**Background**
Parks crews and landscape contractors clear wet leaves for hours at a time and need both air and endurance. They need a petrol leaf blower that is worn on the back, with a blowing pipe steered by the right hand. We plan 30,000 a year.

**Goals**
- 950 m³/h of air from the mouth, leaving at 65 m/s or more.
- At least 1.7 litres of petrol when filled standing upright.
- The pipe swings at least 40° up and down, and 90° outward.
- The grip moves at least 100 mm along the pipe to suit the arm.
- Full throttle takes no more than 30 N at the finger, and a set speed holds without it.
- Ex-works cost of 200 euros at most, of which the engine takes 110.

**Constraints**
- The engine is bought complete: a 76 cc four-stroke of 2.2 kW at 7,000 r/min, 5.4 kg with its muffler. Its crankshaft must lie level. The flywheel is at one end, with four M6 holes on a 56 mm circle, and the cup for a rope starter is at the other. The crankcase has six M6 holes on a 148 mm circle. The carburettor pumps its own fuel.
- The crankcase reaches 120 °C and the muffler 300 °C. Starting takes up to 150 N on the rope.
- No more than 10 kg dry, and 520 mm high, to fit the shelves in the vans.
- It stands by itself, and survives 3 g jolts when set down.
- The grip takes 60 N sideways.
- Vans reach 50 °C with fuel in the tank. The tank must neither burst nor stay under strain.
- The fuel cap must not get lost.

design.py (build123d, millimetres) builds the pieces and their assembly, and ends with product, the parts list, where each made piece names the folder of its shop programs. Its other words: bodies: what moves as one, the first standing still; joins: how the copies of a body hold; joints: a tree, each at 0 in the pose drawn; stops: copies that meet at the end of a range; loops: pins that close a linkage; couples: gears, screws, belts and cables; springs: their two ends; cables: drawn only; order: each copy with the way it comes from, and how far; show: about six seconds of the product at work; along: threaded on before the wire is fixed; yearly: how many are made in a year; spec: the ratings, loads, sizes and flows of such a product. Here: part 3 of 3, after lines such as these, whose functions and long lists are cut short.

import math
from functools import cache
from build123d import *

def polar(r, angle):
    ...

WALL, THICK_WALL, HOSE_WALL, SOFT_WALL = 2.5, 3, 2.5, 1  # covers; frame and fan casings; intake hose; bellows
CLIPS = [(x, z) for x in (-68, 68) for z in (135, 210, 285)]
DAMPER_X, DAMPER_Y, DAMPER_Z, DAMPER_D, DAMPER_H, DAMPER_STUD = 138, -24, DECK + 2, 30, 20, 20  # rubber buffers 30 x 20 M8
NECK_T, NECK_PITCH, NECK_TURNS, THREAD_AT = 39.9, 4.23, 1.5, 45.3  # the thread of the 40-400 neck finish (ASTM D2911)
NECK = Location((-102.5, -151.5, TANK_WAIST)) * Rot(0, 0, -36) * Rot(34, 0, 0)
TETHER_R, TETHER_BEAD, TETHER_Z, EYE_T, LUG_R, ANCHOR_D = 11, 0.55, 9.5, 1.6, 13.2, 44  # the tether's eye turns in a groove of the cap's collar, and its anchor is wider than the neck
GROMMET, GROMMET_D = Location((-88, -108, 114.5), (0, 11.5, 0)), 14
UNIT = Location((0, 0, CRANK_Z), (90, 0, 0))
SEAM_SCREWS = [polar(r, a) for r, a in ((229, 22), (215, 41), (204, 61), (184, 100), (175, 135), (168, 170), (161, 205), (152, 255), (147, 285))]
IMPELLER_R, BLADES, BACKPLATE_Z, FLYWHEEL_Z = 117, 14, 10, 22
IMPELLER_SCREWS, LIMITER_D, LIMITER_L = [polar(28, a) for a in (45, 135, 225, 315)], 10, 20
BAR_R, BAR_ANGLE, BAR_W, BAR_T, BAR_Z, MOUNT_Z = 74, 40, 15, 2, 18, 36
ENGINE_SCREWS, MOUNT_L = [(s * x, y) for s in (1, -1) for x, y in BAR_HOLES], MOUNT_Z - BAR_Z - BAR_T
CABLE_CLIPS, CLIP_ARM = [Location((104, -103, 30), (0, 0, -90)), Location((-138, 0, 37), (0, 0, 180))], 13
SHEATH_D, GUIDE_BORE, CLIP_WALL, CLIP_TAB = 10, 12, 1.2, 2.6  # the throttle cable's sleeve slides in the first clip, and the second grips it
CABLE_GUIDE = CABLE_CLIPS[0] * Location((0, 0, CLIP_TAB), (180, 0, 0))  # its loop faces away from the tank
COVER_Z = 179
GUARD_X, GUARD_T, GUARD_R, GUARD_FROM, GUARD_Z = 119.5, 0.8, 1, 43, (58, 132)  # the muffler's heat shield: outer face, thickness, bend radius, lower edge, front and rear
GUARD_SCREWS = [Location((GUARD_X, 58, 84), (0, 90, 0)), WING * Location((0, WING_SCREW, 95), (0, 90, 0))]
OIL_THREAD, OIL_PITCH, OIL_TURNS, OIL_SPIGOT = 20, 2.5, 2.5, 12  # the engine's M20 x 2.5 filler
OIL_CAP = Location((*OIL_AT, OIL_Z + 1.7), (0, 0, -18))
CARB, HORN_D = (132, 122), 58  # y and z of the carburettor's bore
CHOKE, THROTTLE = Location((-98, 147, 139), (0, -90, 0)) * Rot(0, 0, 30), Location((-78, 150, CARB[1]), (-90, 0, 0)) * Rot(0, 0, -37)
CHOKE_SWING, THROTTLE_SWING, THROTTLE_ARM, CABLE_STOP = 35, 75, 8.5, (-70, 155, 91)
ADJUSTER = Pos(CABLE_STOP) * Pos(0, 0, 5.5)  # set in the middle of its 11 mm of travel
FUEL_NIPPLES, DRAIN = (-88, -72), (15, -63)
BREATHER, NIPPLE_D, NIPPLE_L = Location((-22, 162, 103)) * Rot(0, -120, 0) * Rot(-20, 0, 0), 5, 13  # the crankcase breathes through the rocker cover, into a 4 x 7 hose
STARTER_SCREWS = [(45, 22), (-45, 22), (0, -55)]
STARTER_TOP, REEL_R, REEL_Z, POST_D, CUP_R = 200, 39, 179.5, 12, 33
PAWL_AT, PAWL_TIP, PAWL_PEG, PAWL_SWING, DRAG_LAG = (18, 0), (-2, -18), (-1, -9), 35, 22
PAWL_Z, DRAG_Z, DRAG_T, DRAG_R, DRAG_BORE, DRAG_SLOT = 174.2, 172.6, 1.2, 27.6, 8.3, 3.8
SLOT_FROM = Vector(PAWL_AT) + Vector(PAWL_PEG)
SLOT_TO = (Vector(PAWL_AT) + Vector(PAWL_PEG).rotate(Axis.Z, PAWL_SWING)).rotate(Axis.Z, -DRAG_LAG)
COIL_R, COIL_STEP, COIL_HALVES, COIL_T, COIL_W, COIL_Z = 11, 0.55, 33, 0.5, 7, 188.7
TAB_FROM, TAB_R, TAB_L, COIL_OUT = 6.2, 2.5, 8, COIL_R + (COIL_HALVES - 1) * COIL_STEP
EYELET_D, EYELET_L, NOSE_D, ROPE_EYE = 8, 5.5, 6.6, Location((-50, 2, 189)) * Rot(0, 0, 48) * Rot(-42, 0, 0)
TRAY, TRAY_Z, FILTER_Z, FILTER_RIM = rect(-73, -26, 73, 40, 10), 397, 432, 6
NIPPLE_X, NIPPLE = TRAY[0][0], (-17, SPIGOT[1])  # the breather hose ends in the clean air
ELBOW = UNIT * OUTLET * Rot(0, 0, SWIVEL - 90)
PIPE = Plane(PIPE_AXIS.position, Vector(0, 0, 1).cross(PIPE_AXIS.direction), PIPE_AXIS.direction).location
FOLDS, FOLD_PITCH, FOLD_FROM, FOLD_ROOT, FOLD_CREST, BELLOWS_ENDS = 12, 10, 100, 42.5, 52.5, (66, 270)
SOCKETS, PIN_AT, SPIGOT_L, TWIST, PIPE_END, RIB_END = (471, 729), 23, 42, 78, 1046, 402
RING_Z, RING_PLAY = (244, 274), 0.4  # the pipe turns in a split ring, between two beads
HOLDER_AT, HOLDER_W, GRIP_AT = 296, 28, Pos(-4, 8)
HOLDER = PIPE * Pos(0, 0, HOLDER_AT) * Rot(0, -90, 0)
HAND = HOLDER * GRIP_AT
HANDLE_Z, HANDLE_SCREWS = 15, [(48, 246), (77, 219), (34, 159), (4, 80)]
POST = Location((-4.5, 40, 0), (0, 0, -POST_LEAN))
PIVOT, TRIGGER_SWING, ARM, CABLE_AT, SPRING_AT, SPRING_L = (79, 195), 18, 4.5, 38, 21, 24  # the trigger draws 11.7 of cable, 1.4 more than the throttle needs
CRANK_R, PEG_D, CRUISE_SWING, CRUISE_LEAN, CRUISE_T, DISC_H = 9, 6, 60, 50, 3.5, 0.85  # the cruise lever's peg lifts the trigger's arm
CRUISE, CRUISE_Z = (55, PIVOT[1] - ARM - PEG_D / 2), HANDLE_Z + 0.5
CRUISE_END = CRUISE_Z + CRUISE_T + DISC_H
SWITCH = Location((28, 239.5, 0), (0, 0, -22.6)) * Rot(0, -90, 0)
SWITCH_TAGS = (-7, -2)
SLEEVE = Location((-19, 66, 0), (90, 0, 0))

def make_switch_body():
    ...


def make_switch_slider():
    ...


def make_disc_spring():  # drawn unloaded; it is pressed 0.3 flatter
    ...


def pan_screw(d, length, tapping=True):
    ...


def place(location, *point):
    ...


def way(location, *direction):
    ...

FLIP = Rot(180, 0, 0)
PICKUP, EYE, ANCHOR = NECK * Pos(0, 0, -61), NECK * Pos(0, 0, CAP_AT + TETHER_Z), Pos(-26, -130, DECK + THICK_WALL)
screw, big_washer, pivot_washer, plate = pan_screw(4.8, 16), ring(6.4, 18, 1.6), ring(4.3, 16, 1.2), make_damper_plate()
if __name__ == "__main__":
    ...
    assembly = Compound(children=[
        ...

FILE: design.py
        HAND * Pos(*CRUISE, 1.15 - CRUISE_END) * FLIP * make_disc_spring(),  # Disc spring-1
        HAND * Pos(*CRUISE, -CRUISE_END) * FLIP * pivot_washer,  # Pivot washer-2
        HAND * Pos(*CRUISE, -CRUISE_END - 1.2) * FLIP * pan_screw(4.2, 9.5),  # Cruise screw-1
        HAND * SWITCH * make_switch_body(),  # Stop switch-1
        HAND * SWITCH * make_switch_slider(),  # Stop switch slider-1
    ])


def made(material, finish, **more):
    return {"material": material, "finish": finish, **more}


def bought(name, material=None, finish=None, grams=None, **more):
    return {k: v for k, v in {"bought": name, "material": material, "finish": finish, "grams": grams, **more}.items() if v is not None}


def thread(d, pitch, start, end, male=False):
    return {"male": male, "d": d, "pitch": pitch, "from": list(start), "to": list(end)}


def copies(name, count, first=1):
    return [f"{name}-{k}" for k in range(first, first + count)]

def hinge(name, on, at, span=None, axis=(0, 0, 1), **more):
    return {"name": name, "type": "hinge", "on": on, "moves": name, "at": place(at, 0, 0, 0), "axis": way(at, *axis), **({"range": span} if span else {}), **more}

def slide(name, on, at, travel, axis=(0, 0, 1), **more):
    return {**hinge(name, on, at, [0, travel], axis, **more), "type": "slide"}


def screw_cap(name, at, pitch, turns, seal):
    return {**hinge(name, "frame", at, [0, 360 * turns], holds_by=seal), "type": "screw", "pitch": pitch, "comes_out": True}


def put(names, side=None, travel=60, **more):
    return {"put": [names] if isinstance(names, str) else names, **({"from": side, "travel": travel} if side else {}), **more}


ORANGE, GREY, BLACK = "#f2600f plastic", "#55585c plastic", "#2b2c2e plastic"
ENGINE, DAMPER = "four-stroke petrol engine 76 cc, 2.2 kW at 7000 rpm, with carburettor, magneto and muffler", "rubber buffer mount 30 x 20 M8, two studs 20 mm"
STOP, FILTER = "panel slide switch SPST 1 A, ignition stop", "panel air filter 151 x 71, pleated paper in a polyurethane foam rim"
STRAPS = "pair of padded shoulder straps, 38 mm webbing, adjustable 520 to 920, with quick-release buckles"
TETHER = "fuel cap tether with 130 mm of nylon cord"
MADE = {
    "Frame": made("PP", GREY), "Cushion": made("foam", "black foam"), "Damper foot": made("PA6-GF30", BLACK),
    "Tank": made("HDPE", "#e9e6da plastic"), "Fuel cap": made("HDPE", BLACK), "Cap gasket": made("rubber NBR", "black rubber"),
    "Rear casing": made("PA6-GF30", GREY), "Front casing": made("PP-GF30", GREY), "Impeller": made("PA6-GF30", BLACK), "Impeller shroud": made("PA6-GF30", BLACK),
    "Clamping bar": made("steel DC01", "zinc steel"), "Heat shield": made("stainless steel 304", "steel"), "Swivel ring": made("PP", GREY),
    "Right screen": made("PP", BLACK), "Left screen": made("PP", BLACK), "Engine cover": made("PA6", ORANGE), "Muffler cover": made("PA6-GF30", ORANGE), "Plug cover": made("PP", BLACK),
    "Oil surround": made("rubber FKM", "black rubber"), "Oil gasket": made("rubber FKM", "black rubber"), "Oil cap": made("PA6", GREY),
    "Starter housing": made("PA6-GF30", BLACK), "Recoil spring": made("spring steel", "steel", flexible=True), "Reel": made("acetal (POM)", "white plastic"),
    "Pawl": made("PA6-GF30", BLACK), "Drag plate": made("steel DC01", "zinc steel"), "Starter grip": made("PP", GREY),
    "Cleaner base": made("PP", BLACK), "Cleaner cover": made("PP", ORANGE), "Knob": made("PA6", BLACK), "Intake hose": made("rubber NBR", "black rubber"),
    "Elbow": made("HDPE", GREY), "Bellows": made("LDPE", BLACK, flexible=True), "Swivel pipe": made("HDPE", GREY), "Extension pipe": made("HDPE", GREY), "End pipe": made("HDPE", GREY),
    "Handle holder": made("PA6-GF30", BLACK), "Right shell": made("PA6-GF30", GREY), "Left shell": made("PA6-GF30", GREY), "Trigger": made("PA6", ORANGE),
    "Trigger spring": made("stainless steel 304", "steel"), "Cruise lever": made("acetal (POM)", ORANGE),
}
BOUGHT = {
    "Engine block": bought(ENGINE, "cast aluminium", "aluminium", 3300, threads=[thread(6, 1, (*at, MOUNT_Z), (*at, MOUNT_Z + 16)) for at in ENGINE_SCREWS]
                           + [thread(5, 0.8, (*at, COVER_Z - WALL), (*at, 149)) for at in STARTER_SCREWS] + [thread(6, 1, CABLE_STOP, place(Pos(CABLE_STOP), 0, 0, 4))]),
    "Engine muffler": bought(ENGINE, "steel", "blackened steel", 550, threads=[thread(4, 0.7, place(at, 0, 0, -GUARD_T), place(at, 0, 0, -11)) for at in GUARD_SCREWS]),
    "Engine crankshaft": bought(ENGINE, "forged steel", "steel", 1500, threads=[thread(6, 1, (*at, FLYWHEEL_Z), (*at, FLYWHEEL_Z + 16)) for at in IMPELLER_SCREWS]),
    "Engine choke": bought(ENGINE, "acetal", BLACK, 2), "Engine throttle": bought(ENGINE, "steel", "zinc steel", 4),
    "Damper plate": bought(DAMPER, "zinc steel", "zinc steel", 18, threads=[thread(8, 1.25, (0, 0, 0), (0, 0, -DAMPER_STUD), True)]),
    "Damper rubber": bought(DAMPER, "rubber, 55 shore a", "black", 13, flexible=True),
    "Impeller sleeve": bought("knurled steel compression limiter M6, 10 x 20", "zinc steel", "zinc steel", 7),
    "Engine sleeve": bought("knurled steel compression limiter M6, 10 x 16", "zinc steel", "zinc steel", 6),
    "Starter sleeve": bought("flanged steel compression limiter M5, 7.5 x 6.5", "zinc steel", "zinc steel", 1.5),
    "Rope eyelet": bought("tubular eyelet 8 x 0.7, flange 13, grips 4.5, polished", "stainless steel", "steel", 1.7, set=True),
    "Cable adjuster": bought("Bowden cable adjuster M6 x 18", "brass", "brass", 5, threads=[thread(6, 1, (0, 0, 4), (0, 0, -14), True)]),
    "Shield screw": bought("self-locking button screw M4 x 8 with serrated flange 9.4, stainless", "stainless steel", "steel", 1.3, threads=[thread(4, 0.7, (0, 0, 0), (0, 0, -8), True)]),
    **{name: bought(f"nylon P-clip {bore} mm, 10 wide, M4, black", "pa6", "black plastic", grams, flexible=True) for name, bore, grams in (("Cable guide", GUIDE_BORE, 0.95), ("Cable clip", SHEATH_D, 0.85))},
    "Tank nut": bought("knurled blind mould-in nut M6, 22 x 10", "brass", "brass", 17, threads=[thread(6, 1, (0, 0, 0), (0, 0, 8.5))]),
    "Fuel grommet": bought("fuel line grommet for a 14 mm hole, two 5 mm lines", "rubber NBR", "black rubber", 2),
    "Vent valve": bought("two-way duckbill and umbrella tank vent valve for a fluted 4 mm hole, relieves at 4 kPa", "rubber FKM", "black rubber", 0.3),
    "Tether eye": bought(f"{TETHER}: its snap eye for a 22 mm collar", "PA6", "white plastic", 0.3),
    "Tether anchor": bought(f"{TETHER}: its springy anchor ring, 44 mm", "acetal", "white plastic", 1, flexible=True),
    "Fuel filter": bought("weighted felt fuel filter 12 x 24, for a 3 mm line", "felt", "white fabric", 9),
    "Filter": bought(FILTER, "paper", "#efe3b0 paint", 30), "Filter rim": bought(FILTER, "foam", "black foam", 12),
    "Cushion clip": bought("push-in trim clip for a 6 mm hole, grip 9", "PA6", BLACK, 1),
    **{name: bought(STRAPS, "fabric", "black fabric", 110) for name in ("Strap", "Left strap")},
    "Strap hook": bought("wire J-hook for 38 mm webbing, 4 mm wire", "zinc steel", "zinc steel", 20), "Strap slider": bought("tri-glide slider for 38 mm webbing", "acetal", BLACK, 2),
    "Hook cap": bought("capped push-on spring washer for 4 mm rod, 12 x 4.6", "stainless steel", "steel", 0.6),
    **{f"{name} band": bought(f"worm-drive hose clamp {size}", "stainless steel", "steel", 25, flexible=True) for name, size in (("Elbow", "80-100"), ("Pipe", "70-90"))},
    **{f"{name} band": bought(f"worm-drive hose clamp {size}", "stainless steel", "steel", 20) for name, size in (("Carburettor", "52-76"), ("Filter", "27-51"))},
    "Stop switch": bought(STOP, "PA6", BLACK, 4), "Stop switch slider": bought(STOP, "acetal", "#c0281e plastic", 1),
    "Wave spring": bought("wave spring washer 8 x 14 x 0.15, for 8 mm shaft, 25 N", "spring steel", "bright steel", 0.12, flexible=True),
    "Disc spring": bought("disc spring DIN 2093 C, 20 x 10.2 x 0.5, 254 N", "spring steel 51CrV4", "blackened steel", 0.91, flexible=True),
    **{f"{name} washer": bought(f"large or penny washer {size}, zinc steel", "zinc steel", "zinc steel", grams) for name, size, grams in (
        ("Damper", "ISO7093 M8, 24 x 2", 6), ("Tank", "ISO7093 M6, 18 x 1.6", 3), ("Impeller", "ISO7093 M6, 18 x 1.6", 3), ("Pivot", "M4, 16 x 1.2", 2))},
    # The tank's bolts and the engine's, impeller's and starter's screws are bought with a thread-locking patch, which these names can't say
    **{name: bought(size) for name, size in {
        "Damper insert": "INSERT M8x10", "Damper nut": "ISO7040 M8", "Knob insert": "INSERT M5x8", "Tank bolt": "ISO4017 M6x12", "Knob stud": "ISO4017 M5x16", "Engine screw": "ISO4762 M6x30",
        "Impeller screw": "ISO4762 M6x35", "Starter screw": "ISO4762 M5x20", "Seam screw": "TAPPING 4.8x16", "Screen screw": "TAPPING 4.8x16",
        "Cover screw": "TAPPING 4.8x16", "Foot screw": "TAPPING 4.8x19", "Collar screw": "TAPPING 4.8x32", "Cleaner screw": "TAPPING 4.8x16", "Reel screw": "TAPPING 4.2x16",
        "Handle screw": "TAPPING 3.5x19", "Holder screw": "ISO7045 M6x25", "Holder nut": "ISO7040 M6", "Cruise screw": "TAPPING 4.2x9.5",
        "Clip screw": "TAPPING 4.2x13", "Adjuster nut": "ISO4035 M6"}.items()},
}
UP, DOWN, REAR, FRONT, LEFT = [0, 0, 1], [0, 0, -1], [0, -1, 0], [0, 1, 0], [-1, 0, 0]
AHEAD, ASIDE, OTHER_SIDE = way(PIPE, 0, 0, 1), way(HAND, 0, 0, 1), way(HAND, 0, 0, -1)
DAMPER_PARTS = [[*copies("Damper plate", 2, 2 * k - 1), f"Damper rubber-{k}"] for k in (1, 2, 3)]
SPRING_FOOT = PIVOT[0] - SPRING_AT, PIVOT[1] + ARM
HANDLE_TRAVEL, PULL, REEL_RATIO = SOCKETS[0] - HOLDER_AT - HOLDER_W / 2, 800, 2  # degrees a mm of rope
SLACK = [["frame", [63, -25, 74], [-0.5, 0.4, -0.9]], ["frame", [44, 11, 50], [-0.4, 0.9, -0.3]], ["frame", [-6, 82, 35], [-0.5, 0.2, 0]], ["frame", [-85, 17, 35], [-0.4, -0.7, 0]],
         ["frame", [-118, -42, 66], [-0.4, -0.3, 1.5]]]  # a bight under the fan casing, which is drawn out through the guide when the handle is set forward
SHEATH = [["handle", place(HAND * SLEEVE, 0, 0, -8), way(HAND * SLEEVE, 0, 0, 1)], ["pipe", place(PIPE, -28, 58, 215), way(PIPE, -0.5, -0.4, -1)],
          ["elbow", place(PIPE, -58, 26, 5), way(PIPE, 0.1, -0.1, -1)], ["frame", [215, -62, 112], [-1, 0, -0.25]], ["frame", place(UNIT * CABLE_GUIDE, 0, 0, GUIDE_BORE / 2 + CLIP_WALL), LEFT],
          *SLACK, ["frame", place(UNIT * CABLE_CLIPS[1], 0, 0, SHEATH_D / 2 + CLIP_WALL), UP], ["frame", [-150, -56, 255], [0, -0.2, 1]],
          ["frame", [-95, -46, 323], [0.5, 0.4, 0.7]], ["frame", place(UNIT * ADJUSTER, 0, 0, -22), REAR]]
LEADS = [[["frame", place(UNIT, -60, 100, 54), DOWN], ["frame", place(UNIT, -46, 71.5, 46), [1, 0, 0]], ["frame", place(UNIT, -20, 71.5, 46), [1, 0, 0]]],  # to the coil
         [["frame", place(UNIT, -70, 100, 62), DOWN], ["frame", place(UNIT, -66, 25, 57), FRONT]]]  # to earth
SUCTION = [["frame", place(PICKUP, 0, 0, 18), way(PICKUP, 0, 0, 1)], ["frame", [-72, -146, 82], [1, 0.1, 0]], ["frame", [-48, -122, 70], [0, 1, -0.4]],
           ["frame", [-70, -102, 68], [-1, 0, 0.4]]]  # long enough for the filter to be hooked out through the neck
BREATHER_HOSE = [["frame", place(UNIT * BREATHER, 0, 0, 3), way(UNIT * BREATHER, 0, 0, 1)], ["frame", [-59, -84, 377], [-1, 0.6, -0.3]], ["frame", [-103, -57, 361], [-1, 0.5, 0.3]],
                 ["frame", [-120, -33, 387], [0.1, 0.5, 0.8]], ["frame", [NIPPLE_X - NIPPLE_L, *NIPPLE], [1, 0, 0]], ["frame", [NIPPLE_X - 2, *NIPPLE], [1, 0, 0]]]  # out beside the carburettor
TETHER_CORD = [["fuel cap", place(EYE, LUG_R, 0, -4), way(EYE, 0, 0, -1)], ["frame", place(NECK, 9, 5, 0), way(NECK, 0.2, 0.4, -1)],
               ["frame", place(ANCHOR, -ANCHOR_D / 2, 0, 2), [1, 0, -0.6]]]

product = {
    "name": "Backpack petrol leaf blower",
    "yearly": 30000,
    "pieces": {**{name: {"folder": name.lower().replace(" ", "_"), **piece} for name, piece in MADE.items()}, **BOUGHT},
    "bodies": {
        "frame": ["Frame-1"],
        "fan": ["Engine crankshaft-1", "Impeller-1", "Impeller shroud-1", *copies("Impeller sleeve", 4), *copies("Impeller washer", 4), *copies("Impeller screw", 4)],
        "choke": ["Engine choke-1"], "throttle": ["Engine throttle-1"],
        "pull": ["Starter grip-1"], "reel": ["Reel-1"], "drag": ["Drag plate-1"], "pawl 1": ["Pawl-1"], "pawl 2": ["Pawl-2"],
        "elbow": ["Elbow-1", "Elbow band-1"],
        "pipe": ["Bellows-1", *copies("Swivel ring", 2), "Pipe band-1"], "swivel": ["Swivel pipe-1", "Extension pipe-1", "End pipe-1"],
        "fuel cap": ["Fuel cap-1", "Cap gasket-1", "Vent valve-1", "Tether eye-1"], "oil cap": ["Oil cap-1", "Oil gasket-1"],
        "handle": ["Handle holder-1", "Holder screw-1", "Holder nut-1", "Right shell-1", "Left shell-1", *copies("Handle screw", 5), "Trigger spring-1", "Disc spring-1", "Pivot washer-2",
                   "Cruise screw-1", "Stop switch-1"],
        "trigger": ["Trigger-1"], "cruise": ["Cruise lever-1"], "stop": ["Stop switch slider-1"],
    },
    "joins": [
        *[[c, "Frame-1", "snap"] for c in copies("Cushion clip", len(CLIPS))],
        *[[f"Strap hook-{k}", other, "linked"] for k, strap in ((1, "Strap-1"), (2, "Left strap-1")) for other in (strap, "Frame-1")], *[[f"Hook cap-{k}", f"Strap hook-{k}", "press"] for k in (1, 2)],
        ["Damper insert-1", "Damper foot-1", "press"], ["Damper insert-2", "Damper foot-2", "press"], ["Damper insert-3", "Front casing-1", "press"],  # all inserts are pressed in hot
        *[["Tank-1", c, "overmould"] for c in copies("Tank nut", 2)], ["Fuel grommet-1", "Tank-1", "snap"], *[[c, "Fuel cap-1", "snap"] for c in ("Vent valve-1", "Tether eye-1")],
        ["Impeller shroud-1", "Impeller-1", "weld"], *[[c, "Impeller-1", "press"] for c in copies("Impeller sleeve", 4)],  # the weld is ultrasonic
        ["Impeller-1", "Engine crankshaft-1", "press"], *[[c, "Rear casing-1", "press"] for c in copies("Engine sleeve", 6)],
        ["Rope eyelet-1", "Starter housing-1", "stake"], *[[c, "Starter housing-1", "press"] for c in copies("Starter sleeve", 3)],
        ["Plug cover-1", "Engine cover-1", "snap"], ["Oil surround-1", "Engine block-1", "press"],
        *[[c, "Cleaner base-1", "press"] for c in copies("Knob insert", 2)], *[[f"Knob-{k}", f"Knob stud-{k}", "overmould"] for k in (1, 2)],
        ["Filter band-1", "Intake hose-1", "clamp"], ["Carburettor band-1", "Intake hose-1", "clamp"], ["Intake hose-1", "Cleaner base-1", "clamp"], ["Intake hose-1", "Engine block-1", "clamp"],
        ["Elbow band-1", "Bellows-1", "clamp"], ["Bellows-1", "Elbow-1", "clamp"], ["Pipe band-1", "Bellows-1", "clamp"], *[["Bellows-1", c, "clamp"] for c in copies("Swivel ring", 2)],
        ["Extension pipe-1", "Swivel pipe-1", "snap"], ["End pipe-1", "Extension pipe-1", "snap"],  # bayonets: pushed on, and twisted over a detent
    ],
    "joints": [
        hinge("fan", "frame", UNIT * Pos(0, 0, 100), axis=(0, 0, -1)),
        hinge("choke", "frame", UNIT * CHOKE, [0, CHOKE_SWING], (0, 0, -1), holds_by=["Engine choke-1", "Engine block-1"]),
        hinge("throttle", "frame", UNIT * THROTTLE, [0, THROTTLE_SWING]),  # the carburettor's own spring shuts it
        slide("pull", "frame", UNIT * ROPE_EYE, PULL, comes_out=True),  # the grip stays on its rope, whose length ends the pull
        hinge("reel", "frame", UNIT * Pos(0, 0, REEL_Z), [0, PULL * REEL_RATIO], (0, 0, -1)),
        hinge("drag", "reel", UNIT * Pos(0, 0, DRAG_Z), [0, DRAG_LAG], holds_by=["Wave spring-1", "Drag plate-1"]),
        *[hinge(f"pawl {k}", "reel", UNIT * Rot(0, 0, a) * Pos(*PAWL_AT, PAWL_Z), [0, PAWL_SWING + 1]) for k, a in ((1, 0), (2, 180))],
        hinge("elbow", "frame", ELBOW * Pos(0, 0, -16), [-22, 175], holds_by="hand", lifted=True),  # at both ends the bellows meets the frame or its hook
        hinge("pipe", "elbow", PIPE * Pos(0, 0, FOLD_FROM + FOLDS * FOLD_PITCH / 2), [-45, 45], (-1, 0, 0), flexes="Bellows-1", holds_by="hand",
              lifted=True),  # the bellows bends every way and along all its folds
        hinge("swivel", "pipe", PIPE * Pos(0, 0, sum(RING_Z) / 2), holds_by="hand", lifted=True),
        screw_cap("fuel cap", NECK * Pos(0, 0, THREAD_AT), NECK_PITCH, 3, ["Cap gasket-1", "Tank-1"]),
        screw_cap("oil cap", UNIT * OIL_CAP * Pos(0, 0, -OIL_SPIGOT / 2), OIL_PITCH, 5, ["Oil gasket-1", "Engine block-1"]),
        slide("handle", "swivel", HOLDER, HANDLE_TRAVEL, (1, 0, 0), holds_by=["Handle holder-1", "Swivel pipe-1"]),
        hinge("trigger", "handle", HAND * Pos(PIVOT), [0, TRIGGER_SWING], (0, 0, -1)),
        hinge("cruise", "handle", HAND * Pos(*CRUISE, -CRUISE_Z), [0, CRUISE_SWING], (0, 0, -1), holds_by=["Disc spring-1", "Cruise lever-1"],
              after={"trigger": TRIGGER_SWING}),
        slide("stop", "handle", HAND * SWITCH, 4, (0, 1, 0), holds_by=["Stop switch slider-1", "Stop switch-1"]),
    ],
    "stops": [{"joint": "trigger", "at": 0, "between": ["Trigger-1", "Cruise lever-1"]}, {"joint": "trigger", "at": TRIGGER_SWING, "between": ["Trigger-1", "Right shell-1"]},
              *[{"joint": "cruise", "at": a, "between": ["Cruise lever-1", "Left shell-1"]} for a in (0, CRUISE_SWING)]],
    "loops": [{"between": ["drag", f"pawl {k}"], "type": "slot", "at": place(UNIT, *(SLOT_FROM * s + (0, 0, DRAG_Z))), "axis": REAR, "along": way(UNIT, *((SLOT_TO - SLOT_FROM).normalized() * s))} for k, s in ((1, 1), (2, -1))],
    "couples": [{"follows": "throttle", "drive": "trigger", "ratio": THROTTLE_SWING / TRIGGER_SWING, "cable": True},  # the cable's free play is spread over the stroke
                {"follows": "reel", "drive": "pull", "ratio": REEL_RATIO, "cable": True}],
    "springs": [{"copy": "Trigger spring-1", "from": ["trigger", place(HAND, *SPRING_FOOT, 0)], "to": ["handle", place(HAND, SPRING_FOOT[0], SPRING_FOOT[1] + SPRING_L, 0)]},
                {"copy": "Recoil spring-1", "from": ["reel", place(UNIT, -TAB_R, -7, COIL_Z + COIL_W / 2)], "to": ["frame", place(UNIT, 0, COIL_OUT + 2 * TAB_R, COIL_Z + COIL_W / 2)]}],
    "cables": [
        {"d": SHEATH_D, "finish": "black rubber", "through": SHEATH},
        {"d": 1.5, "finish": "steel", "through": [["trigger", place(HAND, PIVOT[0] - CABLE_AT, PIVOT[1], 0), way(HAND, 0, -1, 0)], ["handle", place(HAND, PIVOT[0] - CABLE_AT, 172, 0), way(HAND, 0, -1, 0)],
                                                  ["handle", place(HAND, 41, 152, 0), way(HAND, -0.4, -1, 0)], ["handle", place(HAND * POST, -12, 65, 0), way(HAND * POST, -0.2, -1, 0)],
                                                  *SHEATH, ["throttle", place(UNIT * THROTTLE, THROTTLE_ARM, 0, 5), REAR]]},  # in a lined lay-wire conduit of 5 mm
        *[{"d": 2, "finish": colour, "through": [["handle", place(HAND * SWITCH, 0, y, -12), way(HAND, 0, -1, 0)], ["handle", place(HAND, 28, 175, z), way(HAND, -0.2, -1, 0)],
                                                 ["handle", place(HAND * POST, -12, 65, z), way(HAND * POST, -0.2, -1, 0)],
                                                 *SHEATH[:-1], *end]}
          for y, z, colour, end in zip(SWITCH_TAGS, (-2, 2), ("red plastic", "black plastic"), LEADS)],
        *[{"d": 5, "finish": "black rubber", "through": [*start, ["frame", place(GROMMET, x, 0, -8), UP], ["frame", place(GROMMET, x, 0, 8), UP], ["frame", [x - 128, -104 - x, 142], [-1, 0, 1]], ["frame", [x - 140, -100, 215], UP],
                                                     ["frame", [x - 134, -102, 272], [0.7, 0, 1]], ["frame", place(UNIT, nipple, 105, 108), [0.4, 0, 1]]]}
          for x, start, nipple in zip((-3.2, 3.2), (SUCTION, [["frame", place(GROMMET, 3.2, 0, -18), UP]]), FUEL_NIPPLES)],  # suction and return
        {"d": 7, "finish": "black rubber", "through": BREATHER_HOSE}, {"d": 1.5, "finish": "white plastic", "through": TETHER_CORD},
        {"d": 3.5, "finish": "white fabric", "through": [["reel", place(UNIT, *polar(REEL_R - 3.5, 222), REEL_Z + 4.2), way(UNIT, *polar(1, 132), 0)], ["frame", place(UNIT * ROPE_EYE, 0, 0, -6), way(UNIT * ROPE_EYE, 0, 0, 1)],
                                                         ["pull", place(UNIT * ROPE_EYE, 0, 0, 12), way(UNIT * ROPE_EYE, 0, 0, 1)]]},
    ],
    "order": [
        {"group": "starter", "steps": [put("Starter housing-1"), put("Rope eyelet-1", way(UNIT * ROPE_EYE, 0, 0, 1)), put(copies("Starter sleeve", 3), REAR),
                                       put("Recoil spring-1", FRONT), put("Reel-1", FRONT), put(copies("Pawl", 2), FRONT), put("Drag plate-1", FRONT), put("Wave spring-1", FRONT),
                                       put("Pivot washer-1", FRONT), put("Reel screw-1", FRONT), put("Starter grip-1", way(UNIT * ROPE_EYE, 0, 0, 1))]},
        *[{"group": f"foot {k}", "steps": [put(f"Damper foot-{k}"), put(f"Damper insert-{k}", DOWN), put(DAMPER_PARTS[k - 1], DOWN)]} for k in (1, 2)],
        {"group": "impeller", "steps": [put("Impeller-1"), put("Impeller shroud-1", FRONT), put(copies("Impeller sleeve", 4), REAR)]},
        {"group": "casing", "steps": [put("Rear casing-1"), put(copies("Engine sleeve", 6), REAR), put(["Cable guide-1", "Cable clip-1"], REAR), put(copies("Clip screw", 2), REAR)]},
        {"group": "adjuster", "steps": [put("Cable adjuster-1"), put("Adjuster nut-1", REAR)]},

        {"group": "power unit", "steps": [
            put([f"Engine {n}-1" for n in ("block", "muffler", "crankshaft", "choke", "throttle")]), put("@adjuster", FRONT), put("Heat shield-1", REAR, 120),
            *[put(f"Shield screw-{k}", way(UNIT * at, 0, 0, 1)) for k, at in enumerate(GUARD_SCREWS, 1)], put("@casing", FRONT, 100), put(copies("Clamping bar", 2), FRONT), put(copies("Engine screw", 6), FRONT),
            put("@impeller", FRONT), put(copies("Impeller washer", 4), FRONT), put(copies("Impeller screw", 4), FRONT), put("Elbow-1", FRONT, 120), put("Front casing-1", FRONT, 200),
            put(copies("Seam screw", len(SEAM_SCREWS)), FRONT), put(copies("Collar screw", 2), REAR), put(["@foot 1", "@foot 2"], REAR), put(copies("Foot screw", 4), REAR),
            put("Damper insert-3", FRONT), put(DAMPER_PARTS[2], FRONT), put(["Right screen-1", "Left screen-1"], FRONT), put(copies("Screen screw", 6), FRONT, 100),
            put("Cleaner base-1", UP), put(copies("Cleaner screw", 2), UP), put("Cleaner screw-3", FRONT)]},
        {"group": "tank", "steps": [put(copies("Tank nut", 2)), put("Tank-1", UP), put("Fuel grommet-1", way(GROMMET, 0, 0, 1)), put("Fuel filter-1", way(NECK, 0, 0, 1), 120)]},
        {"group": "fuel cap", "steps": [put("Fuel cap-1"), put("Cap gasket-1", way(NECK, 0, 0, -1)), put("Vent valve-1", way(NECK, 0, 0, 1)), put("Tether eye-1", way(NECK, 0, 0, -1))]},
        {"group": "oil cap", "steps": [put("Oil cap-1"), put("Oil gasket-1", FRONT)]},
        *[{"group": f"knob {k}", "steps": [put(f"Knob stud-{k}"), put(f"Knob-{k}", UP)]} for k in (1, 2)],
        {"group": "hose", "steps": [put("Intake hose-1"), put(["Filter band-1", "Carburettor band-1"], [1, 0, 0])]},
        {"group": "handle", "steps": [
            put("Left shell-1"), put("Cruise lever-1", OTHER_SIDE), put("Handle holder-1", ASIDE, 80), put("Trigger-1", ASIDE), put("Trigger spring-1", ASIDE), put(["Stop switch-1", "Stop switch slider-1"], ASIDE),
            put("Right shell-1", ASIDE), put(copies("Handle screw", 5), ASIDE), put("Disc spring-1", OTHER_SIDE), put("Pivot washer-2", OTHER_SIDE), put("Cruise screw-1", OTHER_SIDE)]},
        put("Frame-1"), put("@power unit", path=[[0, 0, DAMPER_STUD + 5], [0, -400, 0]]), put("@tank", REAR, 200), put([*copies("Damper washer", 2), *copies("Tank washer", 2)], DOWN),
        put([*copies("Damper nut", 2), *copies("Tank bolt", 2)], DOWN), put("Damper washer-3", FRONT, 100), put("Damper nut-3", FRONT, 100),
        put("Engine cover-1", REAR, 200), put("Muffler cover-1", REAR, 200), put(copies("Cover screw", 6), REAR), put("Plug cover-1", UP), put("Oil surround-1", REAR), put("@oil cap", REAR, 20, lead=OIL_PITCH, at=place(UNIT * OIL_CAP, 0, 0, 0)),
        put("@starter", REAR), put(copies("Starter screw", 3), REAR), put("Tether anchor-1", in_place="threaded"), put("@fuel cap", way(NECK, 0, 0, 1), 20, lead=NECK_PITCH, at=place(NECK, 0, 0, 0)),
        put(copies("Knob insert", 2), UP), put("@hose", LEFT), put(["Filter-1", "Filter rim-1"], UP), put("Cleaner cover-1", UP, 120), put(["@knob 1", "@knob 2"], UP),
        put("Cushion-1", FRONT), put(copies("Cushion clip", len(CLIPS)), FRONT),
        put(copies("Strap hook", 2), DOWN, 90), put(copies("Hook cap", 2), UP), put(copies("Strap slider", 2), REAR), put(["Strap-1", "Left strap-1"], in_place="threaded"),
        {"group": "swivel", "steps": [put("Swivel pipe-1"), put("Swivel ring-1", way(PIPE, -1, 0, 0)), put("Swivel ring-2", way(PIPE, 1, 0, 0))]},
        put("Bellows-1", AHEAD), put("@swivel", AHEAD), put(["Elbow band-1", "Pipe band-1"], in_place="opened"), put("@handle", AHEAD, 300), put("Holder nut-1", OTHER_SIDE), put("Holder screw-1", ASIDE),
        *[put(name, AHEAD, 80, turn={"at": place(PIPE, 0, 0, 0), "axis": AHEAD, "angle": TWIST}) for name in ("Extension pipe-1", "End pipe-1")],
    ],
    "spec": {"size": [None, None, 520], "grams": 10000, "hot": {"Engine block-1": 120, "Engine muffler-1": 300},  # the crankcase, which the plastics touch (the fins reach 200)
             "work": [{"drive": "trigger", "by": "finger", "out": "throttle", "travel": THROTTLE_SWING, "newtons": 80}],
             "loads": [{"on": "Right shell-1", "newtons": 60, "way": OTHER_SIDE, "at": place(HAND, 25, 140, HANDLE_Z)}, {"joint": "trigger", "newtons": 40}],
             "flows": [{"of": "air", "in": place(UNIT, 0, 0, -20), "out": place(PIPE, 0, 0, PIPE_END - 120), "bore": round(64 / math.sqrt(BLADES))},  # each channel between two blades
                       {"of": "air", "in": place(ELBOW, 0, 0, 10), "out": place(PIPE, 0, 0, PIPE_END - 120), "bore": 64},
                       {"of": "air", "in": [0, 20, FILTER_Z - 8], "out": place(UNIT, -80, *CARB), "bore": 16}]},
    "show": [{"move": {"stop": 4, "choke": CHOKE_SWING}, "seconds": 0.5}, {"move": {"pull": DRAG_LAG / REEL_RATIO, "drag": DRAG_LAG}, "seconds": 0.2},
             {"move": {"pull": 360 + DRAG_LAG / REEL_RATIO, "fan": 360 * REEL_RATIO}, "seconds": 0.8}, {"move": {"pull": 360, "drag": 0}, "seconds": 0.2},
             {"move": {"pull": 0, "choke": 0, "fan": 1800}, "seconds": 0.8, "steady": True}, {"move": {"trigger": TRIGGER_SWING, "fan": 3600, "pipe": 8, "swivel": 20}, "seconds": 1, "steady": True},
             {"move": {"elbow": 40, "cruise": CRUISE_SWING, "fan": 7200}, "seconds": 1.2, "steady": True}, {"move": {"elbow": 0, "cruise": 0, "fan": 10800}, "seconds": 1.2, "steady": True},
             {"move": {"pipe": 0, "swivel": 0, "trigger": 0, "fan": 11520}, "seconds": 0.5, "steady": True}],
}
